**Kick-off: 100 W AC servo motor, 40 mm flange**

An automation brand sells servo sets online to small machine builders. It needs a compact AC servo motor with an oil seal and a built-in encoder, 100,000 a year. Customers wire it themselves and wrong connections come back as returns, so each plug must fit one way only and earth must connect first.

**Performance.** 100 W: 0.32 N m at 3,000 r/min, 0.95 N m peak, 5,000 r/min maximum. The existing 200 V class amplifier gives 0.8 A continuously and 2.4 A briefly. It must turn smoothly at creep speed. Position is absolute to 17 bits, and turns are still counted with the main supply off. The amplifier offers 5 V, a 3.6 V backup battery and an RS-485 pair.

**Fit.** The machine has a 30 H7 recess, 3 mm deep, and two M4 threads diagonally opposite on a 46 mm circle. The screws are tightened from behind the 40 mm square flange with a plain 3 mm hex key. The shaft stands 25 mm out, with at least 19 mm of 8 h6 for the coupling. Behind the flange we have 105 mm of length and 46 mm square, with sockets up to 32 mm from the axis on one side. The cables' plugs, one 4-pole and one 9-pole, each hold with two M2 screws. Mass: 650 g at most.

**Loads and life.** 88 N across the shaft's tip and 59 N thrust either way, possibly together; 20,000 h of bearing life at 3,000 r/min. Run-out to the shaft's axis: pilot 0.04 mm, shaft end 0.02 mm.

**Environment.** 40 °C ambient, bolted to a metal machine. Gear oil reaches the shaft side. IP65 with plugs fitted, shaft passage excepted.

**Cost.** Aim for 60 euros ex works.

**Means.** We are a motor maker with machining, grinding, presswork, casting, moulding, winding and electronics assembly. Regular suppliers cover forgings, extrusions, powder metal, rubber, springs, gears, magnets, heat treatment and coatings.

**Design reasoning**

**What the brief fixes**

Rated power is 0.32 N m × 314 rad/s = 100 W. I put the front bearing's centre 7.4 mm behind the flange face and the rear one's at 62.4. With 88 N at the tip, the front bearing then carries 88 × 87.4 / 55 = 140 N and the rear one 52 N.

**1. The mounting screws set the stator's diameter**

An M4 head is 7 mm across and sits 23 mm from the axis. The body needs a relief behind each hole, and widening it to the permitted 46 mm would not move those heads. The reliefs clear the heads by 0.28 mm and come within 19.2 mm of the axis. A 36.8 mm frame bore leaves 0.8 mm of wall there.

A shrink fit would load that thin wall, so the stack is bonded in with 0.04 mm of play and keyed.

The frame is 6061 extrusion. The reliefs, screw holes and socket plinth come with the profile, where a frame milled from bar would pay for each. The two brackets are die-cast A380 for the same reason. This is where the cost aim decides.

**2. Ten poles, twelve teeth**

The stack is 34 mm long with a 24 mm bore, and the rotor is 23.4 mm, leaving a 0.3 mm gap. Rated torque asks for a shear of 0.32 / (2π × 0.0117² × 0.034) = 11 kPa at the rotor's surface, reasonable without a fan.

Eight poles would cog 24 times a turn; ten cog 60 times, and finer cogging is weaker. The period is 6°, so the magnets stand in two rows offset by 3° to cancel most of what remains. Both rotor cores are the same sintered part, with ribs half the offset from the keyway. Turning one round gives the 3°.

At 5,000 r/min a 1.2 g magnet pulls outward with about 3.4 N. Adhesive, at 3.4 N / 87 mm² = 0.04 MPa, and a glass band hold it.

**3. Winding through a 1.6 mm slot mouth**

In a closed stack a winding needle needs its own lane in each slot, and that lane stays empty. I use sheets whose teeth are parted up to a 0.5 mm hinge at the rim. The stack opens, is wound in layers, closes on a mandrel and is welded at one seam. Each tooth takes 78 turns of 0.236 mm wire.

Two pairs of teeth in series give 10.6 ohms a phase, so copper loss is 3 × 0.8² × 10.6 = 20 W cold, and about 27 W at 100 °C. Current density is 0.8 / 0.0437 = 18 A/mm², which is high. Epoxy potting and the bonded stack therefore carry heat to the frame and flange.

**4. Steel where the bearings sit**

Turning the pilot and bearing seat directly in the aluminium bracket saves a part, but the seat would loosen when warm. A steel pilot ring carries the pilot, oil seal and front bearing; its pilot, press seat and bearing seat are cut in one chucking for run-out.

The front bearing is a 6000, 10 × 26 × 8, held both ways. A 6900, 22 mm across and rated at 2,700 N, would allow a slimmer ring, but would last only about 12,000 h with outward thrust added. Round a 26 mm bearing, little shoulder is left under the 30 mm pilot. The ring is therefore pressed in from behind, until its 33 mm collar meets the bracket; the collar also takes the outward thrust.

The wave washer adds at most 20 N to the 59 N of outward thrust, so the front bearing's equivalent load is 0.56 × 140 + 1.9 × 79 = 229 N. With a catalogue rating of 4,550 N, its life is (4,550 / 229)³ × 10⁶ / 180,000 = about 44,000 h. Inward thrust works against the washer and loads the bearing less.

The rear bearing, a 698, slides against a wave washer so that the shaft can grow. It runs in a steel sleeve. In bare aluminium, a 60 K rise would add 19 × 11×10⁻⁶ × 60 = 0.013 mm to its 0.006 mm of play.

The C45 shaft's nominal stress is highest at its 8 mm step: 32 × 88 × 22 / (π × 8³) = 39 MPa. Even tripled for notches, that is 117 MPa, against roughly 250 MPa for C45 in rotating bending. Between the bearings it bows about 0.005 mm, little against the air gap.

**5. Seventeen bits from 512 lines**

A magnet over a Hall chip is cheaper, but one magnetic period must then be divided by 131,072. A glass disc with 512 lines needs each divided by only 256. A code track beside the lines names the line, so position is absolute. A ring magnet and two latches count turns on the battery.

The disc runs 0.5 mm clear of both lamp and mask. It is centred to 0.003 mm on the running shaft; at the 9.6 mm track radius that leaves about one minute of arc.

**6. Two sockets that cannot be mistaken**

The sockets differ in pole count, and each has a rib that admits its plug one way. The earth pin stands 1 mm above the phase pins. Its strip ends under its own M3 screw in the frame, and spring pins earth both brackets.

Loose power leads would need room and could be pinched. Instead, three stiff tails drop through the frame's wall onto a ring-shaped wiring board that joins the coils in star. Six encoder leads (5 V, ground, battery, RS-485 pair, shield) run in a slack loop behind the main board, so the cover can be drawn off before unplugging.

**7. Keeping oil and water out**

A 10 × 20 × 4 nitrile seal runs on a hardened 10 mm shaft step. The encoder cover closes on a 1.5 mm O-ring, squeezed from 1.5 to 1.23 mm. Liquid sealant closes the frame's ends and the encoder socket.

**How the pieces are made**

- Brackets: die-cast with draft, then turned at the seats, drilled and tapped.
- Frame: sawn extrusion, bored in one chucking, milled, painted outside.
- Pilot ring, bearing sleeve, balance rings, disc hub: turned.
- Shaft: turned, keyway milled, seal track induction-hardened, seats ground between centres.
- Rotor cores: iron powder, pressed, sintered and reamed.
- Laminations: progressive die. Slot liners: film, cut, creased and inserted in one stroke.
- Tooth caps, encoder holder, board spacer, cover: moulded; only the cover needs a slide.
- Circuit boards: four-layer FR4.
- Bought: bearings, seals, wave washer, magnets, key, terminal pins, inserts, circlips, screws, spring pins, sockets, connectors, code disc and optical parts.

**Order of assembly**

1. Stack and weld the sheets; add caps, liners and pins; wind, close, weld the seam and solder on the wiring board.
2. Bond this into the frame, set from the rear so the board meets the socket's tails. Fit the socket, solder and pot.
3. Build the rotor on its shaft, band, magnetise and balance it; press on the rear bearing.
4. Fit pilot ring, front bearing, circlip and spring pin to the front bracket from behind; press in the rotor and fit its circlip.
5. Guide the stator over the rotor in a fixture, because the magnets pull sideways.
6. Press the sleeve into the rear bracket and fine-bore it. Fit the bracket with its spring pin, the wave washer and two M3 × 55 screws, then the oil seal.
7. Fit holder, lamp, hub and disc; centre the disc and add the turn magnet. Set the sensor board, screw it down and solder the lamp, then add spacer and main board.
8. Fit the O-ring, plug in the harness and close the cover.

For service, two screws release the cover and expose the boards.

**Check against the brief**

- Torque: to be tested. Estimated warm, 0.32 N m at 0.8 A and 0.99 at 2.4 A; the rated figure has no margin. If it falls short, the slots have room for 84 turns a tooth, which adds about 8% to torque per ampere and to the voltage.
- 5,000 r/min: to be tested; it should take about 150 V.
- Winding temperature at 40 °C ambient: to be tested; about 100 °C estimated, against class 130.
- Smooth creep: to be tested.
- 17 bits: met in resolution, 512 × 256 = 131,072; accuracy is to be tested, as the rear bearing's play can add nearly three minutes of arc to the disc's one, and more at the limits of its fit. Turn counting on the battery: to be tested. The battery must be changed with the 5 V on.
- Machine interface and key access: met; 30 h7 pilot 2.5 mm high for the 3 mm recess, holes on 46 mm, 21 mm of 8 h6 against 19. The reliefs clear the screw heads by 0.28 mm and the key by 0.38 mm.
- Size: met; 94 mm of 105 behind the flange over the screw heads, 41.8 mm square of 46, sockets 28.7 mm of 32 from the axis.
- Mass: met; wound stack 145, frame and brackets 110, steel ring and sleeve 40, rotor 145, bearings 25 and the rest 50 make about 515 g, against 650.
- Bearing life: met by calculation; about 44,000 h against 20,000 with radial load and outward thrust together, and more with inward thrust. The rear bearing, at about 70 N on a rating of 2,240 N, lasts far longer.
- Run-out: to be tested.
- IP65 and oil tightness: to be tested.
- One-way plugs, two M2 screws each, earth first: met.
- Cost: not costed; parts and labour must be totalled against the 60 euros before release. The extruded frame, cast brackets, identical rotor cores and moulded parts serve it.
- Open weakness: resin buries the power socket's joints, so a broken socket means a new stator. The buyer has yet to say whether that will do; if not, the socket needs a joint that can be parted.

design.py (build123d, millimetres) builds the pieces and their assembly, and ends with product, the parts list, where each made piece names the folder of its shop programs. Its other words: bodies: what moves as one, the first standing still; joins: how the copies of a body hold; joints: a tree, each at 0 in the pose drawn; flexible: thin and springy; cables: drawn only; order: each copy with the way it comes from, and how far; show: about six seconds of the product at work; stands: false if it is held, hung or bolted down; mounted: what a wall, door or bench holds; in_place: wound, tied or threaded where it sits; yearly: how many are made in a year; spec: the ratings, loads, sizes and flows of such a product; drives: what moves each axis; tools: tool points with their payload; tolerances: datums, sizes and fits that matter, by piece. Part 1 of 2:

FILE: design.py
"""AC servo motor: 40 mm flange, 100 W, 0.32 N m at 3,000 r/min, oil seal, 17-bit optical encoder, no brake.

Pieces are drawn with z along the shaft toward the rear, y up and x to the right as seen from the rear.
A station (..._Z) is a distance behind the flange face."""
import math

from build123d import *


# Screws: the body's M3 to 1 N m, the earth's M3 to 0.5, M2.5 to 0.3, M2 to 0.1.

# ---- Mounting face: square 40, pilot 30 h7, two M4 clearance holes on PCD 46, shaft 8 h6 x 25
SQUARE, CORNER, FLANGE_T = 40, 2.5, 5
PILOT_D, PILOT_H, PILOT_CHAMFER = 30, 2.5, 0.4
PCD, MOUNT_HOLE = 46, 4.5
MOUNT_ANGLES = (45, 225)
SHAFT_D, SHAFT_OUT = 8, 25

# ---- The four lengths of the body
FRONT_L, FRAME_L, REAR_L, COVER_L = 15.6, 44.8, 8, 23.6
FRAME_Z = FRONT_L
REAR_Z = FRAME_Z + FRAME_L
COVER_Z = REAR_Z + REAR_L
RELIEF = (12.3, 12.3, 4.4)  # room for an ISO 4762 M4 head and its key behind each mounting hole: wall, floor, radius
EDGE_R = 0.8
REAR_SQUARE, REAR_CHAMFER, REAR_RELIEF = 41.8, 2.4, (12.4, 13.5, 5)
CAST_DRAFT, CORE_DRAFT, MOULD_DRAFT = 1, 2, 0.8
LEAD_IN, MOULD_PLAY = 0.3, 0.2

# ---- Bearings, circlips and seal (bore, outside, width)
FRONT_BEARING, REAR_BEARING = (10, 26, 8), (8, 19, 6)  # 6000 and 698
FRONT_BEARING_Z, REAR_BEARING_Z = 3.4, 59.4
K5, SLIDING = 0.005, 0.02  # inner rings are tight; bonded seats slide together
SLEEVE_D, SLEEVE_PRESS, SLEEVE_PLAY = 21, 0.04, 0.006  # the rear bearing's steel sleeve, and the bearing's play in it as fitted
PRESS_BAND, SLEEVE_BAND = [-0.005, 0.01], [-0.002, 0.011]  # limits on the press seats of pilot ring and sleeve, and on the sleeve's finished bore
CLIP_T, CLIP_GROOVE_W = 1, 1.1  # DIN 471
BORE_CLIP_T, BORE_GROOVE_W = 1.2, 1.3  # DIN 472
SHAFT_GROOVE_D, RING_GROOVE_D = 9.6, 27.2
WAVE = (14.6, 18.6, 0.2, 1)  # wave washer: bore, outside, strip, fitted height
SEAL, SEAL_Z = (10, 20, 4), -2  # ISO 6194 lip seal
SEAL_PRESS = 0.2  # its rubber case is made so much over its seat

# ---- Pilot ring and front bracket
RING_D, RING_L, RING_PRESS, RING_WEB_D = 30.4, 13.7, 0.05, 18.6  # the pilot passes through the ring's seat from behind
RING_COLLAR_D, RING_RELIEF = 33, (22.6, 0.4)  # relief: keeps the web off the bearing's shield
HUB_END, FRONT_FLOOR, POCKET_R = 12, 12.3, 0.6  # the seat of the ring's collar as turned, and as cast
SPIGOT_L, SPIGOT_BORE, SPIGOT_PLAY = 1.4, 34.6, 0.03
CAST_POCKET_D, WINDING_ROOM = 34.3, (34.8, HUB_END)  # the pocket's mouth as cast, and as bored for the end windings: diameter, station
BODY_SCREW_ANGLES, BODY_SCREW_L, BODY_SCREW_HOLE = (135, 315), 55, 3.4  # M3, on the mounting circle
BODY_TAP, BODY_DRILL, BODY_CBORE = 8, 9.2, (6, 3.3)  # 6.5 of full thread for 5.5 +-0.6 of screw
FRONT_DOWEL, REAR_DOWEL = (12.9, -17.6), (17.6, -12.9)
DOWEL_D, DOWEL_L, DOWEL_DEEP, DOWEL_GRIP = 2, 6, 3.4, 0.04

# ---- Stator: 12 hinged segments, wound open in pairs, four teeth a phase in star
STATOR_D, STATOR_BORE, STACK_PLAY = 36.8, 24, 0.04  # the stack is bonded in: the frame's 0.8 walls at the reliefs bear no shrink fit
STACK_Z, SHEET_T, SHEETS = 18.8, 0.5, 68  # the stack is counted to this length or up to one sheet less
STACK_L = SHEETS * SHEET_T
STACK_END = STACK_Z + STACK_L
SHOULDER_D, SHOULDER_Z = 36.4, STACK_Z - 0.4  # the frame's bore in front of the stack; it ends clear of the stack, which is set from the rear
SLOTS, TOOTH_W, TIP_U, BACK_U, SLOT_MOUTH, SLOT_R = 12, 3.2, 12.5, 16.2, 1.6, 0.3
HALF_PITCH = 180 / SLOTS
HINGE_T, HINGE_HOLE, SLIT_W, SEAM_ANGLE = 0.5, 0.5, 0.02, 315  # eleven joints bend at the rim; the twelfth is cut through, and welded shut
KEY_ANGLE, KEY_W, KEY_TOP, KEY_PLAY = 150, 2, 19.3, 0.2
WELD_GROOVES, WELD_R, WELD_DEEP = 6, 0.5, 0.3  # keep the stack's seams below its seat
CAP_PEG_U, CAP_PEG_HOLE, CAP_PEG_L, CAP_PLAY = 16.8, (1.4, 1), 1, 0.05
FILM_T, LINER_R, LINER_PROUD, FLAP_U, FLAP_GAP = 0.125, 0.15, 1.4, 15.8, 0.04
CAP_D, CAP_T, CAP_GAP = 35.6, 1.5, 0.2
INNER_CHEEK, OUTER_CHEEK = (5, 3.2), (8, 4)  # width, height over the stack
COIL_U, COIL_GAP, TURNS, WIRE_D = (12.66, 16.04), 0.17, 78, 0.236  # layers of 0.283 over the enamel have room for 84 turns
COIL_OHMS, PEAK_AMPS = 5.3, 2.4  # a pair of teeth
TERMINAL_U, TERMINAL_D, TERMINAL_GRIP, TERMINAL_FOOT, TERMINAL_PROUD = 16.85, 0.6, 0.04, 0.9, 0.5
WRAP_NOTCH, WRAP_D, WRAP_L = (2.2, 2.6), 1.1, 1  # notch: width, floor over the stack
RESIN_D, RESIN_COVER, RESIN_DISH, RESIN_END = 34.2, 0.5, (26.8, 28.4), REAR_Z - SPIGOT_L - 0.3
WIRING_Z, WIRING_T, WIRING_D, WIRING_BORE = STACK_END + OUTER_CHEEK[1], 0.8, 36, 24.6
TERMINAL_HOLE, FEED_Y, FEED_HOLE = 0.8, 13.6, 0.6

# ---- Rotor: 10 poles in two rows, offset by half a cogging period
POLES, SKEW, ROW_L = 10, 3, STACK_L / 2
CORE_D, CORE_BORE, RIB_W, RIB_H, CORE_MARK = 19, 10, 0.6, 0.4, (7.3, 2, 0.3)  # mark: radius, size, depth
ROTOR_KEY, KEYWAY_FLOOR, KEYWAY_TOP = (3, 32), 3.2, 6.4  # DIN 6885 A 3 x 3 x 32
MAGNET_H, MAGNET_EDGE, MAGNET_ARC, MAGNET_SHORT, BAND_T = 2.1, 0.85, 31.4, 0.15, 0.1  # a magnet ends short of each face of its core
BALANCE_D, BALANCE_T, BALANCE_HOLES = 22.4, 3.5, (6, 8, 2.5)  # holes: count, radius, size
STEP_Z, STEP_R, TIP_CHAMFER = -3, 0.5, 0.5
CENTRE_HOLE = (2, 4.25, 4.5)  # DIN 332 A: pilot, mouth, depth
COLLAR_D, STUB_D, STUB_Z, STUB_END = 12, 6, 69, 73
UNDERCUT, STUB_TAP, STUB_DRILL, STUB_CENTRE = 0.2, 5.4, 6.8, 3.2

# ---- Rear bracket
BOSS_R, REAR_WALL, REAR_FLOOR, REAR_HOLE = 12.2, 2, 3, 9
SLEEVE_L = SPIGOT_L + REAR_L - REAR_WALL
LIP_D, LIP_BORE, LIP_L = 35.5, 30.9, 4  # spigot for the cover, pilot for the encoder
ORING, ORING_GROOVE = (33, 1.5), (33.35, 0.9, 2.1)  # groove: root, start, width
ENCODER_SCREW_R, ENCODER_SCREW_ANGLES, SENSOR_SCREW_ANGLES = 13, (30, 150, 270), (0, 180)
ENCODER_TAP = (5.8, 6.4)  # thread and drill, both through the pocket's floor
PEG_ANGLE, PEG_HOLE, PEG_DEEP = 210, 1.6, 1.4

# ---- The frame's plinth and the power socket, drawn from the plinth's top with z up and y toward the flange
PLINTH, PLINTH_X, PLINTH_DRAFT = (27.2, 19.2, 3.2), -6.4, 4  # only its sides lean; its ends are cut square
PLINTH_Z, PLINTH_TOP = REAR_Z - PLINTH[1] / 2, SQUARE / 2 + PLINTH[2]
POWER_SOCKET, POWER_WALL, POWER_FLOOR, POWER_PITCH = (14.6, 7.6, 5.5, 1.5), 1.2, 0.6, 3
POWER_PINS = [(k - 1.5) * POWER_PITCH for k in range(4)]  # 1 earth, 2 U, 3 V, 4 W
PIN_D, PHASE_PIN_H, EARTH_PIN_H = 0.8, 4.2, 5.2  # the earth makes first and breaks last
STRIP_T, PHASE_STRIP_W, EARTH_STRIP_W, STRIP_DEEP, TAIL_JOG = 0.4, 1, 2, 1.6, 0.6
FOOT_X, FOOT_Y = (-9.2, -2.8, 9.2), (-8.2, -3.9, 8.5)  # the socket's foot is an L, sunk flush in the plinth
FOOT_T, FOOT_R, FOOT_PLAY = 2.8, 1.5, 0.1
WINDOW, WINDOW_AT = (9.6, 2.8), (POWER_PINS[2] + TAIL_JOG, -6.8)  # lets the phase tails down to the wiring board
FOOT_SCREW, FOOT_CBORE, FOOT_TAP = (-6.2, 6.2), (4.4, 1.7), (4, 4.6)  # tap: thread, drill
EARTH_SCREW, EARTH_SEAT, EARTH_TAP, LUG_D = (-6.2, -6.9), 2.1, (4.8, 5.6), 5.4  # M3
PLUG_SCREWS, PLUG_TAP = ((-11.2, 3.4), (11.2, -3.4)), (3.9, 4.5)  # the plug's two M2 screws go into the metal

# ---- Encoder: the sensor board is set over its tracks within 0.3 each way, and held there by two screws of its own
HOLDER_D, HOLDER_H, HOLDER_WALL, HOLDER_BOSS_D, HOLDER_HOLE = 30.7, 10.4, 1.3, 4.3, 10.2
GATE_FLAT, GATE_WALL = 0.6, 1.2  # a flat keeps the holder's gate vestige clear of the bracket's pilot bore: depth, wall behind it
BOARD_PEG_R, BOARD_PEG_HOLE, SPACER_PEG_ANGLES, SETTING_HOLE = 14.65, 1.1, (210, 330), 2.6
GRATING_R, CODE_R, TRACK_W, MASK_WINDOW = 9.6, 7.7, 1, 0.6
TRACK_Y, LAMP_D, LAMP_H, LAMP_LEADS = 8.6, 4.7, 4.9, (1.27, 12.6)
DISC, DISC_Z = (8.3, 21, 1), 75.1  # 0.5 clear of both lamp and mask; its bore leaves room to centre it
TURN_MAGNET = (8, 11, 1.5)
HUB_D, HUB_FLANGE_D, HUB_BORE_L, HUB_WEB, HUB_CBORE = 9, 11.6, 4.2, 1.2, 5
HUB_L, HUB_SPIGOT_D, HUB_HOLE = 8.6, 7.95, 2.7
SENSOR, MASK_T = (5, 4, 1.7), 0.5
BOARD_D, BOARD_T, BOARD_Z = 33, 1, COVER_Z + HOLDER_H
SPACER_H, SPACER_BOSS_D, SPACER_ARCH, MAIN_FLAT = 3, 4.6, (5, 1.9), 11.5
MAIN_Z = BOARD_Z + BOARD_T + SPACER_H
STACKER_PINS = [((k - 4.5) * 1.27, -7.6) for k in range(10)]
STACKER, STACKER_SOCKET_H, SLEEVE, TAIL = (12.7, 2.1, 0.9), 1.9, 0.8, 0.5
HEADER, HEADER_AT, PLUG_GRIP = (8, 4.2, 2.9), (2.4, 7), 0.04  # six ways at 1.0 pitch, mouth upward
HEADER_WAYS, CONTACT = [k - 2.5 for k in range(6)], 0.4
WIRE_LEAD_D, WIRE_BEND, WIRE_PITCH, WIRE_LOOP = 0.6, 2, 0.7, 13  # the harness and its slack behind the main board
M2_CLEAR, INSERT_D, INSERT_L = 2.2, 3, 3

# ---- Encoder cover and socket
COVER_R, COVER_FOOT, FOOT_CORNER, COVER_RELIEF = 19.9, 2.7, 1.2, (13, 14, 4)
COLUMN_FROM, TOWER_X, TOWER_TOP = 3.2, -9.5, 20.5
COVER_BORE, COVER_END, COVER_RAMP = 35.8, 2, (0.45, 1.25)  # a ramp of 20 degrees for the O-ring, ISO 3601-2
COVER_SCREWS, COVER_SCREW_L = ((17.5, 11.2), (-17.5, -11.2)), 30
PLATFORM, PLATFORM_LAND, PLATFORM_TOP, PLATFORM_T = (24.6, 16, 1.5), (23.4, 15, 0.5), 22.2, 2.3
SOCKET_X, SOCKET_Z = 3.7, 82
ENCODER_SOCKET, SOCKET_FOOT = (19.4, 11, 4.3, 3.2), (22, 14, 0.8)
SOCKET_OPENING, SOCKET_CORNER, SOCKET_PITCH = 7.6, 2, 2  # one corner of base and opening is cut off
SOCKET_RIB = (-2.4, 1.2, 1.2)  # lets the plug in one way only: x, width, height
SOCKET_SCREWS, INSERT_DEEP = ((-6.3, 2.1), (6.3, -2.1)), 3.8
TOWER_POCKET, TOWER_POCKET_AT = (2.8, 5.4, 4.4), (6.3, 3.4)

AXIS_H = REAR_SQUARE / 2
UP = (Align.CENTER, Align.CENTER, Align.MIN)
DOWN = (Align.CENTER, Align.CENTER, Align.MAX)
RIGHT = (Align.MIN, Align.CENTER)


def polar(r, angle):
    return r * math.cos(math.radians(angle)), r * math.sin(math.radians(angle))


def slope(length, angle):
    return length * math.tan(math.radians(angle))


MOUNT_HOLES = [polar(PCD / 2, a) for a in MOUNT_ANGLES]
BODY_SCREWS = [polar(PCD / 2, a) for a in BODY_SCREW_ANGLES]
ENCODER_SCREWS = [polar(ENCODER_SCREW_R, a) for a in ENCODER_SCREW_ANGLES]
SENSOR_SCREWS = [polar(ENCODER_SCREW_R, a) for a in SENSOR_SCREW_ANGLES]
SPACER_PEGS = [polar(BOARD_PEG_R, a) for a in SPACER_PEG_ANGLES]
TOOTH_ANGLES = [360 * k / SLOTS for k in range(SLOTS)]
JOINT_ANGLES = [a + HALF_PITCH for a in TOOTH_ANGLES]
HINGE_ANGLES = [a for a in JOINT_ANGLES if a != SEAM_ANGLE]
STACK_R = (STATOR_D - STACK_PLAY) / 2
HINGE_R = STACK_R - HINGE_T - HINGE_HOLE / 2
TERMINALS = [polar(TERMINAL_U, a) for a in TOOTH_ANGLES]
FEEDS = [(PLINTH_X + x + TAIL_JOG, FEED_Y) for x in POWER_PINS[1:]]


def facing_up(x, y, z):
    """A plane on top of the motor: its z is up and its y points to the flange."""
    return Plane(origin=(x, y, z), x_dir=(1, 0, 0), z_dir=(0, 1, 0))


def section(*points):
    """Half the section of a round body, from (diameter, z) points."""
    with BuildSketch(Plane.XZ) as half:
        Polygon(*[(d / 2, z) for d, z in points], align=None)
    return half.sketch


def drilled(d, depth, angle=140):
    """A blind hole below z = 0 that ends in the drill's point."""
    with BuildPart() as hole:
        revolve(section((0, 0), (d, 0), (d, -depth), (0, -depth - slope(d / 2, 90 - angle / 2))), Axis.Z)
    return hole.part


def tapped(d, pitch, thread, depth):
    """A blind tapped hole below z = 0."""
    with BuildPart() as hole:
        add(drilled(d - pitch, depth))
        Cylinder(d / 2, thread, align=DOWN)
    return hole.part


def outline(side, corner, relief, z=0, bevel=0):
    """The body's square section with a key relief behind each mounting hole."""
    wall, floor, radius = relief
    with BuildSketch(Plane.XY.offset(z)) as shape:
        Rectangle(side, side)
        if bevel:
            chamfer(shape.vertices(), bevel)
        fillet(shape.vertices(), corner)
        with Locations((wall + side / 2, floor + side / 2), (-wall - side / 2, -floor - side / 2)):
            RectangleRounded(side, side, radius, mode=Mode.SUBTRACT)
        fillet([v for v in shape.vertices() if v.X * v.Y > 0 and max(abs(v.X), abs(v.Y)) > side / 2 - 0.01], EDGE_R)
    return shape.sketch


# ================================================================ Housing


def front_casting(stock=0):
    """The front bracket as cast, with stock on the faces that are turned."""
    pocket_out = CAST_POCKET_D - 2 * slope(FRONT_L + SPIGOT_L - FRONT_FLOOR, CORE_DRAFT)

    end, spigot = FRONT_L + SPIGOT_L, SHOULDER_D - SPIGOT_PLAY + 2 * stock
    with BuildPart() as casting:
        with BuildSketch(Plane.XY.offset(FLANGE_T)):
            RectangleRounded(SQUARE, SQUARE, CORNER)
        extrude(amount=FLANGE_T + stock, dir=(0, 0, -1), taper=CAST_DRAFT)
        extrude(outline(SQUARE, CORNER, RELIEF, FLANGE_T), amount=FRONT_L - FLANGE_T + stock, taper=CAST_DRAFT)
        revolve(section((0, FRONT_L), (spigot + stock / 2, FRONT_L), (spigot, end + stock), (0, end + stock)), Axis.Z)
        # Room for the end windings and the pilot ring's collar
        with BuildSketch(Plane.XZ) as pocket:
            Polygon((0, FRONT_FLOOR), (pocket_out / 2, FRONT_FLOOR), (CAST_POCKET_D / 2 + slope(1, CORE_DRAFT), end + 1), (0, end + 1), align=None)
            fillet(pocket.vertices().group_by(Axis.Y)[0].sort_by(Axis.X)[-1], POCKET_R)
        revolve(axis=Axis.Z, mode=Mode.SUBTRACT)
    return casting.part


def make_front_bracket():
    end, spigot = FRONT_L + SPIGOT_L, SHOULDER_D - SPIGOT_PLAY
    with BuildPart() as bracket:
        add(front_casting())
        revolve(section((0, 0), (RING_D, 0), (RING_D, HUB_END - LEAD_IN), (RING_D + 2 * LEAD_IN, HUB_END), (RING_D + 2 * LEAD_IN, FRONT_L), (0, FRONT_L)), Axis.Z, mode=Mode.SUBTRACT)
        revolve(section((spigot, end - LEAD_IN), (spigot, end), (spigot - 2 * LEAD_IN, end)), Axis.Z, mode=Mode.SUBTRACT)
        with Locations((0, 0, WINDING_ROOM[1])):
            Cylinder(WINDING_ROOM[0] / 2, FRONT_L, align=UP, mode=Mode.SUBTRACT)
        with Locations(*MOUNT_HOLES):
            Cylinder(MOUNT_HOLE / 2, FLANGE_T, align=UP, mode=Mode.SUBTRACT)
        with Locations(*[(x, y, FRONT_L) for x, y in BODY_SCREWS]):
            add(tapped(3, 0.5, BODY_TAP, BODY_DRILL), mode=Mode.SUBTRACT)
        with Locations((*FRONT_DOWEL, FRONT_L)):
            add(drilled(DOWEL_D, DOWEL_DEEP), mode=Mode.SUBTRACT)
    return bracket.part


def make_pilot_ring():
    """Pilot, seal seat and front bearing seat in one steel sleeve, pressed in from behind up to its collar. The bearing's seat closes to size when the sleeve is pressed in."""
    seat, seal, bearing, face = RING_D + RING_PRESS, SEAL[1], FRONT_BEARING[1] + SLIDING, -PILOT_H
    web, groove, c = SEAL_Z + SEAL[2], FRONT_BEARING_Z + FRONT_BEARING[2], PILOT_CHAMFER
    relief, floor = RING_RELIEF[0], FRONT_BEARING_Z - RING_RELIEF[1]
    with BuildPart() as ring:
        revolve(section((seal + 2 * c, face), (PILOT_D - 2 * c, face), (PILOT_D, face + c), (PILOT_D, LEAD_IN), (seat, 1), (seat, HUB_END),
                        (RING_COLLAR_D, HUB_END), (RING_COLLAR_D, RING_L - LEAD_IN), (RING_COLLAR_D - 2 * LEAD_IN, RING_L),
                        (bearing + 2 * LEAD_IN, RING_L), (bearing, RING_L - LEAD_IN), (bearing, FRONT_BEARING_Z), (relief, FRONT_BEARING_Z), (relief, floor),
                        (RING_WEB_D, floor), (RING_WEB_D, web), (seal, web), (seal, face + c)), Axis.Z)
        with Locations((0, 0, groove)):
            Cylinder(RING_GROOVE_D / 2, BORE_GROOVE_W, align=UP, mode=Mode.SUBTRACT)
    return ring.part


def frame_profile(bore, plinth=True):
    """The extruded section of the frame. The plinth runs all along it, and is milled away in front."""
    left, right, lean, top = PLINTH_X - PLINTH[0] / 2, PLINTH_X + PLINTH[0] / 2, slope(PLINTH[2], PLINTH_DRAFT), SQUARE / 2
    with BuildSketch() as profile:
        add(outline(SQUARE, CORNER, RELIEF))
        if plinth:
            Polygon((left, top - CORNER), (right, top - CORNER), (right, top), (right - lean, PLINTH_TOP), (left + lean, PLINTH_TOP), (left, top), align=None)
            fillet(profile.vertices().group_by(Axis.Y)[-1], 0.4)
        Circle(bore / 2, mode=Mode.SUBTRACT)
        with BuildSketch(mode=Mode.SUBTRACT) as keyway:
            Rectangle(KEY_TOP + 2 * KEY_PLAY, KEY_W + KEY_PLAY, rotation=KEY_ANGLE, align=RIGHT)
            fillet(keyway.vertices(), 0.4)
        with Locations(*BODY_SCREWS):
            Circle(BODY_SCREW_HOLE / 2, mode=Mode.SUBTRACT)
    return profile.sketch


def foot_corners(play=0):
    """The power socket's foot, counter-clockwise from its one hollow corner."""
    (left, arm, right), (back, notch, front) = FOOT_X, FOOT_Y
    return [(arm - play, notch - play), (arm - play, back - play), (right + play, back - play), (right + play, front + play), (left - play, front + play), (left - play, notch - play)]


def foot_outline(play=0):
    hollow = Vector(foot_corners(play)[0])
    with BuildSketch() as foot:
        Polygon(*foot_corners(play), align=None)
        fillet([v for v in foot.vertices() if (Vector(v) - hollow).length > 0.01], FOOT_R + play)
    return foot.sketch


def make_frame():
    shoulder, plinth = SHOULDER_Z - FRAME_Z, facing_up(PLINTH_X, PLINTH_TOP, PLINTH_Z - FRAME_Z)
    with BuildPart() as frame:
        extrude(frame_profile(SHOULDER_D, plinth=False), amount=FRAME_L - PLINTH[1])
        with BuildSketch(Plane.XY.offset(FRAME_L - PLINTH[1])):
            add(frame_profile(SHOULDER_D))
        extrude(amount=PLINTH[1])
        revolve(section((0, shoulder), (STATOR_D, shoulder), (STATOR_D, FRAME_L - LEAD_IN), (STATOR_D + LEAD_IN, FRAME_L), (0, FRAME_L)), Axis.Z, mode=Mode.SUBTRACT)
        revolve(section((0, 0), (SHOULDER_D + 2 * LEAD_IN, 0), (SHOULDER_D, LEAD_IN), (0, LEAD_IN)), Axis.Z, mode=Mode.SUBTRACT)
        # Pocket for the socket's foot, seat for its earth lug, window for its tails, and their threads
        with BuildSketch(plinth):
            add(foot_outline(FOOT_PLAY))
        extrude(amount=-FOOT_T, mode=Mode.SUBTRACT)
        with BuildSketch(plinth):
            with Locations((FOOT_X[0] - FOOT_PLAY, 0)):
                Rectangle(FOOT_X[1] + FOOT_R - FOOT_X[0] + FOOT_PLAY, PLINTH[1], align=(Align.MIN, Align.MAX))
        extrude(amount=-EARTH_SEAT, mode=Mode.SUBTRACT)
        with BuildSketch(plinth):
            with Locations(WINDOW_AT):
                SlotOverall(*WINDOW)
        extrude(amount=-SQUARE / 4, mode=Mode.SUBTRACT)
        with Locations(plinth):
            with Locations(*PLUG_SCREWS):
                add(tapped(2, 0.4, *PLUG_TAP), mode=Mode.SUBTRACT)
            with Locations((*FOOT_SCREW, -FOOT_T)):
                add(tapped(2, 0.4, *FOOT_TAP), mode=Mode.SUBTRACT)
            with Locations((*EARTH_SCREW, -EARTH_SEAT)):
                add(tapped(3, 0.5, *EARTH_TAP), mode=Mode.SUBTRACT)
        with Locations(Location((*FRONT_DOWEL, 0), (180, 0, 0)), Location((*REAR_DOWEL, FRAME_L))):
            add(drilled(DOWEL_D, DOWEL_DEEP), mode=Mode.SUBTRACT)
    return frame.part


def rear_casting(stock=0):
    """The rear bracket as cast, with stock on the faces that are turned."""
    front, lean = -SPIGOT_L - stock, slope(REAR_FLOOR + SPIGOT_L, CORE_DRAFT)
    spigot, lip, lip_bore, back = STATOR_D - SPIGOT_PLAY + 2 * stock, LIP_D + 2 * stock, LIP_BORE - 2 * stock, REAR_L + stock
    with BuildPart() as casting:
        extrude(outline(REAR_SQUARE, EDGE_R, REAR_RELIEF, -stock, REAR_CHAMFER), amount=REAR_L + 2 * stock, taper=CAST_DRAFT)
        revolve(section((0, front), (spigot, front), (spigot + stock / 2, 0), (0, 0)), Axis.Z)
        revolve(section((lip_bore - stock, REAR_L), (lip + stock, REAR_L), (lip, back + LIP_L), (lip_bore, back + LIP_L)), Axis.Z)
        # Ring pocket round the bearing boss; its floor is as thick as the flange, and takes the encoder's five screws
        with BuildSketch(Plane.XZ) as pocket:
            Polygon((BOSS_R, front), (BOSS_R + lean, REAR_FLOOR), (SPIGOT_BORE / 2 - lean, REAR_FLOOR), (SPIGOT_BORE / 2, front), align=None)
            fillet(pocket.vertices().group_by(Axis.Y)[-1], EDGE_R)
        revolve(axis=Axis.Z, mode=Mode.SUBTRACT)
    return casting.part


def make_rear_bracket():
    seat, floor, front, end = SLEEVE_D, REAR_L - REAR_WALL, -SPIGOT_L, REAR_L + LIP_L
    spigot, (root, start, width) = STATOR_D - SPIGOT_PLAY, ORING_GROOVE
    with BuildPart() as bracket:
        add(rear_casting())
        revolve(section((0, front), (seat + 2 * LEAD_IN, front), (seat, front + LEAD_IN), (seat, floor), (REAR_HOLE, floor), (REAR_HOLE, REAR_L), (0, REAR_L)), Axis.Z, mode=Mode.SUBTRACT)
        revolve(section((spigot, front + LEAD_IN), (spigot - 2 * LEAD_IN, front), (spigot, front)), Axis.Z, mode=Mode.SUBTRACT)
        revolve(section((root, REAR_L + start), (LIP_D, REAR_L + start), (LIP_D, REAR_L + start + width), (root, REAR_L + start + width)), Axis.Z, mode=Mode.SUBTRACT)
        chamfer(bracket.edges().filter_by(GeomType.CIRCLE).group_by(Axis.Z)[-1], LEAD_IN)
        with Locations(*[(x, y, REAR_L) for x, y in BODY_SCREWS]):
            CounterBoreHole(BODY_SCREW_HOLE / 2, BODY_CBORE[0] / 2, BODY_CBORE[1], REAR_L)
        with Locations(*COVER_SCREWS):
            Cylinder(1, REAR_L, align=UP, mode=Mode.SUBTRACT)  # M2 through
        with Locations(*[(x, y, REAR_L) for x, y in ENCODER_SCREWS + SENSOR_SCREWS]):
            add(tapped(2, 0.4, *ENCODER_TAP), mode=Mode.SUBTRACT)
        with Locations((*polar(ENCODER_SCREW_R, PEG_ANGLE), REAR_L)):
            add(drilled(PEG_HOLE, PEG_DEEP), mode=Mode.SUBTRACT)
        with Locations(Location((*REAR_DOWEL, 0), (180, 0, 0))):
            add(drilled(DOWEL_D, DOWEL_DEEP), mode=Mode.SUBTRACT)
    return bracket.part


def make_bearing_sleeve():
    """The rear bearing slides in steel, so that its play neither wears nor grows much with heat. Its bore is sized last, after it is pressed in, and is drawn so."""
    seat, bore, c = SLEEVE_D + SLEEVE_PRESS, REAR_BEARING[1] + SLEEVE_PLAY, LEAD_IN
    with BuildPart() as sleeve:
        revolve(section((bore + 2 * c, 0), (seat, 0), (seat, SLEEVE_L - 1), (seat - 2 * c, SLEEVE_L), (bore, SLEEVE_L), (bore, c)), Axis.Z)
    return sleeve.part


def cover_room():
    """The round room inside the cover, with a lead-in for the O-ring."""
    depth, (flare, c) = COVER_L - COVER_END, COVER_RAMP
    with BuildPart() as room:
        with BuildSketch(Plane.XZ) as half:
            Polygon((0, 0), (COVER_BORE / 2 + flare, 0), (COVER_BORE / 2, c), (COVER_BORE / 2 - slope(depth - c, MOULD_DRAFT), depth), (0, depth), align=None)
            fillet(half.vertices().group_by(Axis.Y)[-1].sort_by(Axis.X)[-1], 1)
        revolve(axis=Axis.Z)
    return room.part


def platform_underside():
    return Plane(origin=(0, PLATFORM_TOP - PLATFORM_T, SOCKET_Z - COVER_Z), x_dir=(1, 0, 0), z_dir=(0, 1, -slope(1, MOULD_DRAFT)))


def cover_holes():
    """The two long screw holes, wider toward the foot."""
    with BuildPart() as holes:
        with Locations(*COVER_SCREWS):
            Cone(M2_CLEAR / 2 + slope(COVER_L, 0.6), M2_CLEAR / 2, COVER_L, align=UP)
    return holes.part


def socket_base(side):
    """A square with one corner cut off, so that the encoder socket goes in one way only."""
    with BuildSketch() as base:
        Rectangle(side, side)
        chamfer(base.vertices().group_by(Axis.X)[0].sort_by(Axis.Y)[0], SOCKET_CORNER)
        fillet(base.vertices(), 1)
    return base.sketch


def socket_holes():
    """Opening and insert holes for the encoder socket, and a pocket that cores out the tower's corner"""
    middle = SOCKET_Z - COVER_Z
    with BuildPart() as holes:
        with BuildSketch(facing_up(SOCKET_X, PLATFORM_TOP, middle)):
            add(socket_base(SOCKET_OPENING))
        extrude(amount=-SQUARE / 4, taper=1)
        with BuildSketch(facing_up(SOCKET_X, PLATFORM_TOP, middle)):
            with Locations(TOWER_POCKET_AT):
                RectangleRounded(*TOWER_POCKET[:2], EDGE_R)
        extrude(amount=-TOWER_POCKET[2], taper=1)
        with Locations(*[facing_up(SOCKET_X + x, PLATFORM_TOP, middle - y) for x, y in SOCKET_SCREWS]):
            Cone(INSERT_D / 2 - slope(INSERT_DEEP, 0.6), INSERT_D / 2, INSERT_DEEP, align=DOWN)
    return holes.part


def make_encoder_cover():
    wall, floor, radius = COVER_RELIEF
    half, middle = SQUARE / 2, SOCKET_Z - COVER_Z
    with BuildPart() as cover:
        # The platform overhangs the key relief; its underside rises toward the rear for draft
        with BuildSketch(facing_up(SOCKET_X, PLATFORM_TOP - PLATFORM_T - 0.2, middle)):
            RectangleRounded(*PLATFORM)
        extrude(amount=PLATFORM_T + 0.2 - PLATFORM_LAND[2], taper=MOULD_DRAFT)
        with BuildSketch(facing_up(SOCKET_X, PLATFORM_TOP - PLATFORM_LAND[2], middle)):
            RectangleRounded(*PLATFORM_LAND[:2], PLATFORM[2])
        extrude(amount=PLATFORM_LAND[2])
        split(bisect_by=platform_underside(), keep=Keep.TOP)
        # Round body, a screw column on each side and the tower under the socket
        with BuildSketch() as body:
            Circle(COVER_R)
            with PolarLocations(0, 2):
                Polygon((0, 0), (half - 1, 0), (half, COLUMN_FROM), (half, floor), (0, floor), align=None)
            Polygon((TOWER_X, 0), (wall + radius, 0), (wall + radius, floor + radius), (wall, floor + radius), (wall, TOWER_TOP), (TOWER_X, TOWER_TOP), align=None)
            with Locations((wall + radius, floor + radius)):
                Circle(radius, mode=Mode.SUBTRACT)
            fillet([v for v in body.vertices() if v.Y > TOWER_TOP - 0.01 or (abs(v.X) > half - 0.01 and abs(v.Y) > floor - 0.01)], EDGE_R)
        extrude(amount=COVER_L, taper=MOULD_DRAFT)
        fillet(cover.edges().group_by(Axis.Z)[-1], 0.4)
        extrude(outline(SQUARE, FOOT_CORNER, COVER_RELIEF), amount=COVER_FOOT, taper=MOULD_DRAFT)
        add(cover_room(), mode=Mode.SUBTRACT)
        add(socket_holes(), mode=Mode.SUBTRACT)
        add(cover_holes(), mode=Mode.SUBTRACT)
    return cover.part


# ================================================================ Stator


def across_slot(points):
    """Points on a tooth's flank, followed by their images on the next tooth's."""
    c, s = polar(1, 2 * HALF_PITCH)
    return [*points, *[(c * u + s * v, s * u - c * v) for u, v in reversed(points) if abs(v - slope(u, HALF_PITCH)) > 1e-6]]


def slot_points():
    """One slot, from its mouth inside the bore round to its mouth again."""
    edge = SLOT_MOUTH / 2 / math.cos(math.radians(HALF_PITCH))
    mouth = STATOR_BORE / 2 - 1.5
    return across_slot([(mouth, slope(mouth, HALF_PITCH) - edge), (TIP_U, slope(TIP_U, HALF_PITCH) - edge), (TIP_U, TOOTH_W / 2),
                        (BACK_U, TOOTH_W / 2), (BACK_U, slope(BACK_U, HALF_PITCH))])


def lamination_rim():
    """The sheet's outside, with its key and a groove for each weld seam."""
    grooves = [360 * k / WELD_GROOVES for k in range(WELD_GROOVES)] + [SEAM_ANGLE]
    with BuildSketch() as rim:
        Circle(STACK_R)
        with PolarLocations(KEY_TOP - 1, 1, KEY_ANGLE):
            RectangleRounded(2, KEY_W, SLOT_R)
        with Locations(*[polar(STACK_R + WELD_R - WELD_DEEP, a) for a in grooves]):
            Circle(WELD_R, mode=Mode.SUBTRACT)
    return rim.sketch


def make_lamination():
    """Twelve teeth, sheared apart up to a thin hinge at the rim. The stack is opened into a row and wound in layers, then closed on a mandrel and welded at its seam."""
    with BuildSketch() as slot:
        Polygon(*slot_points(), align=None)
        fillet(slot.vertices(), SLOT_R)
    with BuildPart() as sheet:
        with BuildSketch():
            add(lamination_rim())
            Circle(STATOR_BORE / 2, mode=Mode.SUBTRACT)
            with PolarLocations(0, SLOTS):
                add(slot.sketch, mode=Mode.SUBTRACT)
            with PolarLocations(CAP_PEG_U, SLOTS):
                SlotOverall(*CAP_PEG_HOLE, mode=Mode.SUBTRACT)
            with Locations(*[Location(polar(HINGE_R, a), a) for a in HINGE_ANGLES]):
                Circle(HINGE_HOLE / 2, mode=Mode.SUBTRACT)
                Rectangle(HINGE_R - TIP_U, SLIT_W, align=(Align.MAX, Align.CENTER), mode=Mode.SUBTRACT)
            Rectangle(STATOR_D, SLIT_W, rotation=SEAM_ANGLE, align=RIGHT, mode=Mode.SUBTRACT)
        extrude(amount=SHEET_T)
    return sheet.part


def liner_points(inset=0):
    """From one flap's end round the slot's wall to the other's; with an inset, on the film's inner face."""
    aside = (FLAP_GAP / 2 + inset) / math.cos(math.radians(HALF_PITCH))
    end, tip, back, flank = FLAP_U + polar(inset, HALF_PITCH)[1], TIP_U + inset, BACK_U - inset, TOOTH_W / 2 + inset
    return across_slot([(end, slope(end, HALF_PITCH) - aside), (tip, slope(tip, HALF_PITCH) - aside), (tip, flank), (back, flank), (back, slope(back, HALF_PITCH))])


def make_slot_liner():
    """After winding, both flaps are folded in over the coils: they shut the slot's mouth and part the phases. The pleat that lets the hinge open is left off"""
    outside, inside = liner_points(), liner_points(FILM_T)
    with BuildPart() as liner:
        with BuildSketch():
            with BuildLine():
                FilletPolyline(*outside, radius=LINER_R + FILM_T)
                FilletPolyline(*inside, radius=LINER_R)
                Line(outside[0], inside[0])
                Line(outside[-1], inside[-1])
            make_face()
        extrude(amount=STACK_L + 2 * LINER_PROUD, dir=(0, 0, 1))
    return liner.part


def tooth_cap(cheek_d):
    """Covers one end of a tooth. A peg locates it, its chamfers lead it in between the liners, and two cheeks keep the coil in place."""
    flank, back, far = TOOTH_W / 2 - CAP_PLAY, BACK_U + CAP_PLAY, STATOR_D / 2
    side = [(0, flank), (back, flank), *[(u, slope(u, HALF_PITCH) - CAP_GAP / 2) for u in (back, far)]]
    with BuildPart() as cap:
        with BuildSketch():
            Polygon(*[(u, -v) for u, v in side], *reversed(side), align=None)
            Circle(CAP_D / 2, mode=Mode.INTERSECT)
            Circle(STATOR_BORE / 2, mode=Mode.SUBTRACT)
        extrude(amount=CAP_T)
        chamfer(cap.edges().group_by(Axis.Z)[0], LEAD_IN)
        with BuildSketch():
            with Locations((CAP_PEG_U, 0)):
                SlotOverall(*[size - 2 * CAP_PLAY for size in CAP_PEG_HOLE])
        extrude(amount=-CAP_PEG_L, taper=5)
        with BuildSketch(Plane.XY.offset(CAP_T)):
            Rectangle(COIL_U[0], INNER_CHEEK[0], align=RIGHT)
            Circle(STATOR_BORE / 2, mode=Mode.SUBTRACT)
        extrude(amount=INNER_CHEEK[1] - CAP_T)
        with BuildSketch(Plane.XY.offset(CAP_T)):
            with Locations((COIL_U[1], 0)):
                Rectangle(far, OUTER_CHEEK[0], align=RIGHT)
            Circle(cheek_d / 2, mode=Mode.INTERSECT)
        extrude(amount=OUTER_CHEEK[1] - CAP_T)
    return cap.part


def make_end_insulator():
    """The front end's cap; its outer cheek stays inside the front bracket's spigot."""
    return tooth_cap(RESIN_D)


def make_terminal_insulator():
    """The rear end's cap; its outer cheek holds a terminal pin in a notch, and carries the wiring board."""
    width, floor = WRAP_NOTCH
    with BuildPart() as cap:
        add(tooth_cap(CAP_D))
        with Locations((TERMINAL_U, 0, floor)):
            Box(CAP_D / 2 - COIL_U[1] + 1, width, OUTER_CHEEK[1], align=UP, mode=Mode.SUBTRACT)
            Cylinder((TERMINAL_D - TERMINAL_GRIP) / 2, floor - TERMINAL_FOOT, align=DOWN, mode=Mode.SUBTRACT)
    return cap.part


def make_terminal_pin():
    with BuildPart() as pin:
        Cylinder(TERMINAL_D / 2, OUTER_CHEEK[1] + WIRING_T + TERMINAL_PROUD - TERMINAL_FOOT, align=UP)
        chamfer(pin.edges().filter_by(GeomType.CIRCLE), 0.15)
    return pin.part


def make_coil():
    """One wire on two neighbouring teeth, wound opposite ways, with each end wrapped on a terminal pin; its turns are drawn as their envelope"""
    width, length, bend, wrap_z = TOOTH_W + 2 * FILM_T, STACK_L + 2 * CAP_T, 0.05, STACK_L / 2 + WRAP_NOTCH[1]
    with BuildPart() as tooth:
        for u in COIL_U:
            build = slope(u, HALF_PITCH) - COIL_GAP - width / 2
            with BuildSketch(Plane.YZ.offset(u)):
                RectangleRounded(width + 2 * build, length + 2 * build, bend + build)
        loft(ruled=True)
        with BuildSketch(Plane.YZ):
            RectangleRounded(width, length, bend)
        extrude(amount=BACK_U, mode=Mode.SUBTRACT)
        with Locations((TERMINAL_U, 0, wrap_z)):
            Cylinder(WRAP_D / 2, WRAP_L, align=UP)
            Box(TERMINAL_U - COIL_U[1] + WIRE_D, WIRE_D, WIRE_D, align=(Align.MAX, Align.CENTER, Align.MIN))
            Cylinder(TERMINAL_D / 2, WRAP_L, align=UP, mode=Mode.SUBTRACT)
    with BuildPart() as coil:
        with Locations(*[Rot(0, 0, a) for a in TOOTH_ANGLES[:2]]):
            add(tooth.part)
        with Locations(Location((*polar(FLAP_U, HALF_PITCH), length / 2 + 2 * WIRE_D), (0, 0, HALF_PITCH))):
            Box(WIRE_D, SLOT_MOUTH, WIRE_D)  # the wire's crossing from tooth to tooth
    return coil.part


def make_encapsulation(*embedded):
    """Poured in the frame round a mandrel: it buries the windings, the wiring board and every live joint. What soaks in between the turns is left off"""
    front, rear = STACK_Z - CAP_T, STACK_END + CAP_T
    inner, outer = [STACK_Z - cheek[1] - RESIN_COVER for cheek in (INNER_CHEEK, OUTER_CHEEK)]
    with BuildPart() as resin:
        with BuildSketch(Plane.XY.offset(front)):
            with PolarLocations(STATOR_BORE / 2 + 0.05, SLOTS, HALF_PITCH):
                Rectangle(TIP_U - STATOR_BORE / 2 + 0.15, SLOT_MOUTH, align=RIGHT)
        extrude(amount=rear - front)
        revolve(section((STATOR_BORE, front), (STATOR_BORE, inner), (RESIN_DISH[0], inner), (RESIN_DISH[1], outer), (RESIN_D, outer), (RESIN_D, front)), Axis.Z)
        revolve(section((STATOR_BORE, rear), (STATOR_D, rear), (STATOR_D, RESIN_END), (STATOR_BORE, RESIN_END)), Axis.Z)
        for pieces in embedded:
            add(pieces, mode=Mode.SUBTRACT)
    return resin.part


def make_wiring_board():
    """Its tab follows the stack's key into the frame, so that it fits the terminal pins one way only."""
    with BuildPart() as board:
        with BuildSketch() as shape:
            Circle(WIRING_D / 2)
            RectangleRounded(KEY_TOP, KEY_W, 0.5, rotation=KEY_ANGLE, align=RIGHT)
            fillet([v for v in shape.vertices() if abs(math.hypot(v.X, v.Y) - WIRING_D / 2) < 0.01 and v.X < 0 < v.Y], 0.5)
            Circle(WIRING_BORE / 2, mode=Mode.SUBTRACT)
            with Locations(*TERMINALS):
                Circle(TERMINAL_HOLE / 2, mode=Mode.SUBTRACT)
            with Locations(*FEEDS):
                Circle(FEED_HOLE / 2, mode=Mode.SUBTRACT)
        extrude(amount=WIRING_T)
    return board.part


# ================================================================ Rotor

SEAT_D, CORE_SEAT_D, JOURNAL_D = FRONT_BEARING[0] + K5, CORE_BORE - SLIDING, REAR_BEARING[0] + K5
COLLAR_Z, COLLAR_END, KEY_Z = FRONT_BEARING_Z + FRONT_BEARING[2], STACK_Z - BALANCE_T, STACK_Z + ROW_L
# Grooves (root diameter, z of the front flank): the circlip's, then a run-out at each ground shoulder
SHAFT_GROOVES = [(SHAFT_GROOVE_D, FRONT_BEARING_Z - CLIP_GROOVE_W), (FRONT_BEARING[0] - 2 * UNDERCUT, COLLAR_Z - CLIP_GROOVE_W),
                 (CORE_BORE - 2 * UNDERCUT, COLLAR_END), (REAR_BEARING[0] - 2 * UNDERCUT, REAR_BEARING_Z), (STUB_D - 2 * UNDERCUT, STUB_Z)]


def make_shaft():
    tip, c, (pilot, mouth, depth) = -SHAFT_OUT, LEAD_IN, CENTRE_HOLE
    with BuildPart() as shaft:
        with BuildSketch(Plane.XZ) as half:
            Polygon(*[(d / 2, z) for d, z in (
                (0, tip), (SHAFT_D - 2 * TIP_CHAMFER, tip), (SHAFT_D, tip + TIP_CHAMFER), (SHAFT_D, STEP_Z), (SEAT_D - 2 * c, STEP_Z), (SEAT_D, STEP_Z + 2 * c),
                (SEAT_D, COLLAR_Z), (COLLAR_D, COLLAR_Z), (COLLAR_D, COLLAR_END), (CORE_SEAT_D, COLLAR_END), (CORE_SEAT_D, REAR_BEARING_Z - 1),
                (CORE_SEAT_D - 2 * c, REAR_BEARING_Z), (JOURNAL_D, REAR_BEARING_Z), (JOURNAL_D, STUB_Z - c), (JOURNAL_D - 2 * c, STUB_Z),
                (STUB_D, STUB_Z), (STUB_D, STUB_END - c), (STUB_D - 2 * c, STUB_END), (0, STUB_END))], align=None)
            fillet([v for v in half.vertices() if math.hypot(v.X - SHAFT_D / 2, v.Y - STEP_Z) < 0.01], STEP_R)
        revolve(axis=Axis.Z)
        for root, z in SHAFT_GROOVES:
            revolve(section((root, z), (COLLAR_D, z), (COLLAR_D, z + CLIP_GROOVE_W), (root, z + CLIP_GROOVE_W)), Axis.Z, mode=Mode.SUBTRACT)
        revolve(section((0, tip), (mouth, tip), (0, tip + slope(mouth / 2, 60))), Axis.Z, mode=Mode.SUBTRACT)
        with Locations(Location((0, 0, tip), (180, 0, 0))):
            add(drilled(pilot, depth), mode=Mode.SUBTRACT)
        with Locations((0, 0, STUB_END)):
            add(tapped(2.5, 0.45, STUB_TAP, STUB_DRILL), mode=Mode.SUBTRACT)
        revolve(section((0, STUB_END), (STUB_CENTRE, STUB_END), (0, STUB_END - slope(STUB_CENTRE / 2, 60))), Axis.Z, mode=Mode.SUBTRACT)
        with Locations((KEYWAY_FLOOR, 0, KEY_Z)):
            add(make_rotor_key(), mode=Mode.SUBTRACT)
    return shaft.part


def make_rotor_key():
    side, length = ROTOR_KEY
    with BuildPart() as key:
        with BuildSketch(Plane.YZ):
            SlotOverall(length, side, rotation=90)
        extrude(amount=side)
    return key.part


def core_outline():
    """The rotor core's section, with a locating rib between every two magnets."""
    with BuildSketch() as shape:
        Circle(CORE_D / 2)
        with PolarLocations(CORE_D / 2, POLES, 180 / POLES + SKEW / 2):
            RectangleRounded(2 * RIB_H, RIB_W, 0.15)
    return shape.sketch


def core_keyway():
    with BuildSketch() as keyway:
        RectangleRounded(KEYWAY_TOP, ROTOR_KEY[0] + 2 * SLIDING, 0.2, align=RIGHT)
    return keyway.sketch


def make_rotor_core():
    """Its ribs stand half the skew off its keyway. Both cores go on with the marked face outward, which gives the whole skew."""
    radius, size, depth = CORE_MARK
    with BuildPart() as core:
        extrude(core_outline(), amount=ROW_L)
        revolve(section((0, 0), (CORE_BORE + 2 * LEAD_IN, 0), (CORE_BORE, LEAD_IN), (CORE_BORE, ROW_L - LEAD_IN), (CORE_BORE + 2 * LEAD_IN, ROW_L), (0, ROW_L)), Axis.Z, mode=Mode.SUBTRACT)
        extrude(core_keyway(), amount=ROW_L, mode=Mode.SUBTRACT)
        with Locations((-radius, 0, ROW_L)):
            Cone(size / 2 - depth, size / 2, depth, align=DOWN, mode=Mode.SUBTRACT)
    return core.part


def make_balance_ring():
    """Closes each end of the magnet rows; its holes take the balancing putty."""
    count, radius, size = BALANCE_HOLES
    with BuildPart() as ring:
        Cylinder(BALANCE_D / 2, BALANCE_T, align=UP)
        Hole(CORE_BORE / 2)
        chamfer(ring.edges().filter_by(GeomType.CIRCLE), LEAD_IN)
        with PolarLocations(radius, count):
            Hole(size / 2)
    return ring.part


def make_magnet():
    """Thick in the middle and thin at the edges, for a sine-shaped field."""
    r, a = CORE_D / 2, MAGNET_ARC / 2
    with BuildPart() as magnet:
        with BuildSketch():
            with BuildLine():
                ThreePointArc(polar(r, -a), (r, 0), polar(r, a))
                ThreePointArc(polar(r + MAGNET_EDGE, -a), (r + MAGNET_H, 0), polar(r + MAGNET_EDGE, a))
                Line(polar(r, a), polar(r + MAGNET_EDGE, a))
                Line(polar(r, -a), polar(r + MAGNET_EDGE, -a))
            make_face()
        extrude(amount=ROW_L - 2 * MAGNET_SHORT, dir=(0, 0, 1))
    return magnet.part


def make_magnet_band():
    with BuildPart() as band:
        Cylinder(CORE_D / 2 + MAGNET_H + BAND_T, STACK_L, align=UP)
        Cylinder(CORE_D / 2 + MAGNET_H, STACK_L, align=UP, mode=Mode.SUBTRACT)
    return band.part

# ================================================================ Encoder


def make_encoder_holder():
    """Keeps dust off the disc, holds the lamp and carries the boards."""
    inside, floor = HOLDER_D - 2 * HOLDER_WALL - 2 * slope(HOLDER_H, 1.2), HOLDER_WALL
    with BuildPart() as holder:
        revolve(section((HOLDER_HOLE, 0), (HOLDER_D, 0), (HOLDER_D - 2 * slope(HOLDER_H, 0.6), HOLDER_H), (inside + 2 * slope(HOLDER_H - floor, 0.6), HOLDER_H),
                        (inside, floor), (HOLDER_HOLE, floor)), Axis.Z)
        # Between the two upper bosses the wall runs straight, and the gate is sunk on this flat
        flat, lean = HOLDER_D / 2 - GATE_FLAT, slope(HOLDER_H, 0.6)
        with BuildSketch(Plane.YZ):
            Polygon((flat - GATE_WALL - 2 * lean, 0), (flat, 0), (flat - lean, HOLDER_H), (flat - GATE_WALL - lean, HOLDER_H), align=None)
        extrude(amount=HOLDER_D / 2, both=True)
        add(Solid.make_cone(HOLDER_D / 2, HOLDER_D / 2 - lean, HOLDER_H), mode=Mode.INTERSECT)
        split(bisect_by=Plane(origin=(0, flat, 0), z_dir=(0, HOLDER_H, lean)), keep=Keep.BOTTOM)
        with Locations(*ENCODER_SCREWS, *SENSOR_SCREWS):
            Cone(HOLDER_BOSS_D / 2, HOLDER_BOSS_D / 2 - slope(HOLDER_H, 0.6), HOLDER_H, align=UP)
            Cone(M2_CLEAR / 2 + slope(HOLDER_H, 0.6), M2_CLEAR / 2, HOLDER_H, align=UP, mode=Mode.SUBTRACT)
        # The lamp's seat is open outward for its leads
        with BuildSketch(Plane.XY.offset(floor)):
            with Locations((0, TRACK_Y)):
                Circle(LAMP_D / 2 + 0.95)
                Circle((LAMP_D + MOULD_PLAY) / 2, mode=Mode.SUBTRACT)
                Rectangle(3.4, LAMP_D, align=(Align.CENTER, Align.MIN), mode=Mode.SUBTRACT)
        extrude(amount=2.8)
        with Locations(polar(ENCODER_SCREW_R, PEG_ANGLE)):
            Cylinder((PEG_HOLE - MOULD_PLAY) / 2, PEG_DEEP - MOULD_PLAY, align=DOWN)
    return holder.part


def make_disc_hub():
    """Of a steel that grows with heat as the shaft and the glass do, so that the disc stays centred."""
    seat, bore, spigot, c = DISC_Z - STUB_Z, STUB_D + SLIDING, HUB_SPIGOT_D, LEAD_IN
    with BuildPart() as hub:
        revolve(section((bore + 2 * c, 0), (HUB_D, 0), (HUB_D, seat - 1), (HUB_FLANGE_D, seat - 1), (HUB_FLANGE_D, seat), (spigot, seat), (spigot, HUB_L - c),
                        (spigot - 2 * c, HUB_L), (HUB_CBORE, HUB_L), (HUB_CBORE, HUB_BORE_L + HUB_WEB), (HUB_HOLE, HUB_BORE_L + HUB_WEB), (HUB_HOLE, HUB_BORE_L),
                        (bore, HUB_BORE_L), (bore, c)), Axis.Z)
    return hub.part


def ring_code(bits):
    """A ring of 2 ** bits marks in which every run of so many bits occurs once."""
    code = "0" * bits
    while len(code) < 2 ** bits:
        code += "0" if code[1 - bits:] + "1" in code else "1"
    return code


def make_code_disc():
    """Glass with a grating of 512 lines and one code track of 512 marks, any nine of which name the line; 64 of each are drawn"""
    (bore, outside, thickness), code = DISC, ring_code(6)
    with BuildPart() as disc:
        Cylinder(outside / 2, thickness, align=UP)
        Cylinder(bore / 2, thickness, align=UP, mode=Mode.SUBTRACT)
        with BuildSketch(Plane.XY.offset(thickness)):
            with PolarLocations(GRATING_R, len(code)):
                Rectangle(TRACK_W, 0.45)
            with Locations(*[place for place, mark in zip(PolarLocations(CODE_R, len(code)), code) if mark == "1"]):
                Rectangle(TRACK_W, 0.6)
        extrude(amount=-0.05, mode=Mode.SUBTRACT)
    return disc.part


def make_turn_magnet():
    """Magnetised across its diameter; two latches on the sensor board count its turns on the battery."""
    bore, outside, thickness = TURN_MAGNET
    with BuildPart() as magnet:
        Cylinder(outside / 2, thickness, align=UP)
        Hole(bore / 2)
    return magnet.part


def make_lamp():
    """Infrared emitter in a lensed can; its two leads are formed up to the board."""
    pitch, out = LAMP_LEADS[0], LAMP_LEADS[1] - TRACK_Y
    with BuildPart() as lamp:
        Cylinder(LAMP_D / 2, LAMP_H, align=UP)
        fillet(lamp.edges().sort_by(Axis.Z)[-1], 1.5)
        with Locations((-pitch, 0, 0.2), (pitch, 0, 0.2)):
            Box(0.45, out, 0.45, align=(Align.CENTER, Align.MIN, Align.MIN))
        with Locations((-pitch, out, 0.2), (pitch, out, 0.2)):
            Box(0.45, 0.45, HOLDER_H - HOLDER_WALL + BOARD_T + 0.5, align=UP)
    return lamp.part


def make_sensor():
    with BuildPart() as sensor:
        Box(*SENSOR, align=DOWN)
    return sensor.part


def make_mask():
    """Four gratings, a quarter of a line apart, and a slit that shows twelve marks of the code track to the sensor's row of cells."""
    with BuildPart() as mask:
        Box(SENSOR[0] - 0.6, SENSOR[1] - 0.4, MASK_T, align=DOWN)
        with BuildSketch(Plane.XY.offset(-MASK_T)):
            with Locations((0, -TRACK_Y)):
                with PolarLocations(GRATING_R, 4, 81, 24):
                    Rectangle(MASK_WINDOW, 0.5)
                with Locations((0, CODE_R)):
                    Rectangle(1.2, MASK_WINDOW)
        extrude(amount=0.05, mode=Mode.SUBTRACT)
    return mask.part


def make_sensor_board():
    with BuildPart() as board:
        with BuildSketch():
            Circle(BOARD_D / 2)
            with Locations(*ENCODER_SCREWS, *SENSOR_SCREWS):
                Circle(SETTING_HOLE / 2, mode=Mode.SUBTRACT)
            with Locations(*SPACER_PEGS):
                Circle(BOARD_PEG_HOLE / 2, mode=Mode.SUBTRACT)
            with Locations((-LAMP_LEADS[0], LAMP_LEADS[1]), LAMP_LEADS):
                Circle(0.45, mode=Mode.SUBTRACT)
            with Locations(*STACKER_PINS):
                Circle(0.325, mode=Mode.SUBTRACT)
        extrude(amount=BOARD_T)
    return board.part


def spacer_arches():
    """Room for the heads of the sensor board's screws."""
    width, height = SPACER_ARCH
    with BuildPart() as arches:
        with Locations(*SENSOR_SCREWS):
            Box(2 * width, width, height, align=UP)
    return arches.part


def make_board_spacer():
    with BuildPart() as spacer:
        with BuildSketch():
            Circle(HOLDER_D / 2)
            Circle(HOLDER_D / 2 - HOLDER_WALL, mode=Mode.SUBTRACT)
            with Locations(*ENCODER_SCREWS):
                Circle(SPACER_BOSS_D / 2)
                Circle(SETTING_HOLE / 2, mode=Mode.SUBTRACT)
        extrude(amount=SPACER_H)
        add(spacer_arches(), mode=Mode.SUBTRACT)
        with Locations(*[(x, y, SPACER_H / 2) for x, y in SPACER_PEGS]):
            Cylinder((BOARD_PEG_HOLE - MOULD_PLAY) / 2, SPACER_H + 1.8 * BOARD_T)
    return spacer.part


def make_main_board():
    """Its flat lets the leads pass to the socket."""
    with BuildPart() as board:
        with BuildSketch():
            Circle(BOARD_D / 2)
            with Locations((0, MAIN_FLAT + BOARD_D / 2)):
                Rectangle(BOARD_D, BOARD_D, mode=Mode.SUBTRACT)
            with Locations(*ENCODER_SCREWS):
                Circle(SETTING_HOLE / 2, mode=Mode.SUBTRACT)
            with Locations(*SPACER_PEGS):
                Circle(BOARD_PEG_HOLE / 2, mode=Mode.SUBTRACT)
            with Locations(*STACKER_PINS):
                Circle(0.325, mode=Mode.SUBTRACT)
        extrude(amount=BOARD_T)
    return board.part


def make_stacker():
    with BuildPart() as stacker:
        with Locations((0, STACKER_PINS[0][1])):
            Box(*STACKER, align=UP)
        with Locations(*STACKER_PINS):
            Box(CONTACT, CONTACT, SPACER_H, align=UP, mode=Mode.SUBTRACT)
    return stacker.part


def make_stacker_pin():
    with BuildPart() as pin:
        Box(CONTACT, CONTACT, SPACER_H - TAIL, align=UP)
        Box(CONTACT, CONTACT, BOARD_T + TAIL, align=DOWN)
    return pin.part


def make_stacker_socket():
    with BuildPart() as socket:
        with Locations((0, STACKER_PINS[0][1])):
            Box(*STACKER[:2], STACKER_SOCKET_H, align=DOWN)
        with Locations(*STACKER_PINS):
            Box(SLEEVE, SLEEVE, STACKER_SOCKET_H, align=DOWN, mode=Mode.SUBTRACT)
    return socket.part


def make_stacker_contact():
    with BuildPart() as contact:
        Box(SLEEVE, SLEEVE, STACKER_SOCKET_H, align=DOWN)
        Box(CONTACT, CONTACT, BOARD_T + TAIL, align=UP)
        with Locations((0, 0, -TAIL / 2)):
            Box(CONTACT - PLUG_GRIP, CONTACT - PLUG_GRIP, STACKER_SOCKET_H, align=DOWN, mode=Mode.SUBTRACT)
    return contact.part


def make_header_pin():
    """A solder foot on the board, a riser behind the header, and the blade that the plug takes."""
    depth, height = HEADER[1:]
    with BuildPart() as pin:
        with Locations((0, -depth / 2, 0)):
            Box(CONTACT, 0.9, 0.2, align=(Align.CENTER, Align.MAX, Align.MIN))
            Box(CONTACT, 0.3, (height + CONTACT) / 2, align=(Align.CENTER, Align.MAX, Align.MIN))
        with Locations((0, 0, height / 2)):
            Box(CONTACT, depth, CONTACT)
    return pin.part


def make_header():
    width, depth, height = HEADER
    with BuildPart() as header:
        Box(*HEADER, align=UP)
        with Locations((0, 1.2, 0.5)):
            Box(width - 1, depth, height - 1, align=UP, mode=Mode.SUBTRACT)
            Box(1.2, depth, height, align=UP, mode=Mode.SUBTRACT)  # keyway
        with Locations(*[(x, 0, height / 2) for x in HEADER_WAYS]):
            Box(CONTACT, depth, CONTACT, mode=Mode.SUBTRACT)
    return header.part


def make_plug():
    width, depth, height = HEADER
    with BuildPart() as plug:
        with Locations((0, 0.6, 0.5)):
            Box(width - 1 + PLUG_GRIP, depth - 1.2, height - 1, align=UP)
            Box(1.1, depth - 1.2, height - 0.5, align=UP)  # key
        with Locations((0, depth / 2 + 0.4, 0.2)):
            Box(width, 0.8, height - 0.2, align=UP)
        with Locations(*[(x, 0, height / 2) for x in HEADER_WAYS]):
            Box(CONTACT, 2 * depth, CONTACT, mode=Mode.SUBTRACT)
    return plug.part


# ================================================================ Sockets

SOCKET_PINS = [(SOCKET_PITCH * i, SOCKET_PITCH * j) for j in (-1, 0, 1) for i in (-1, 0, 1)]
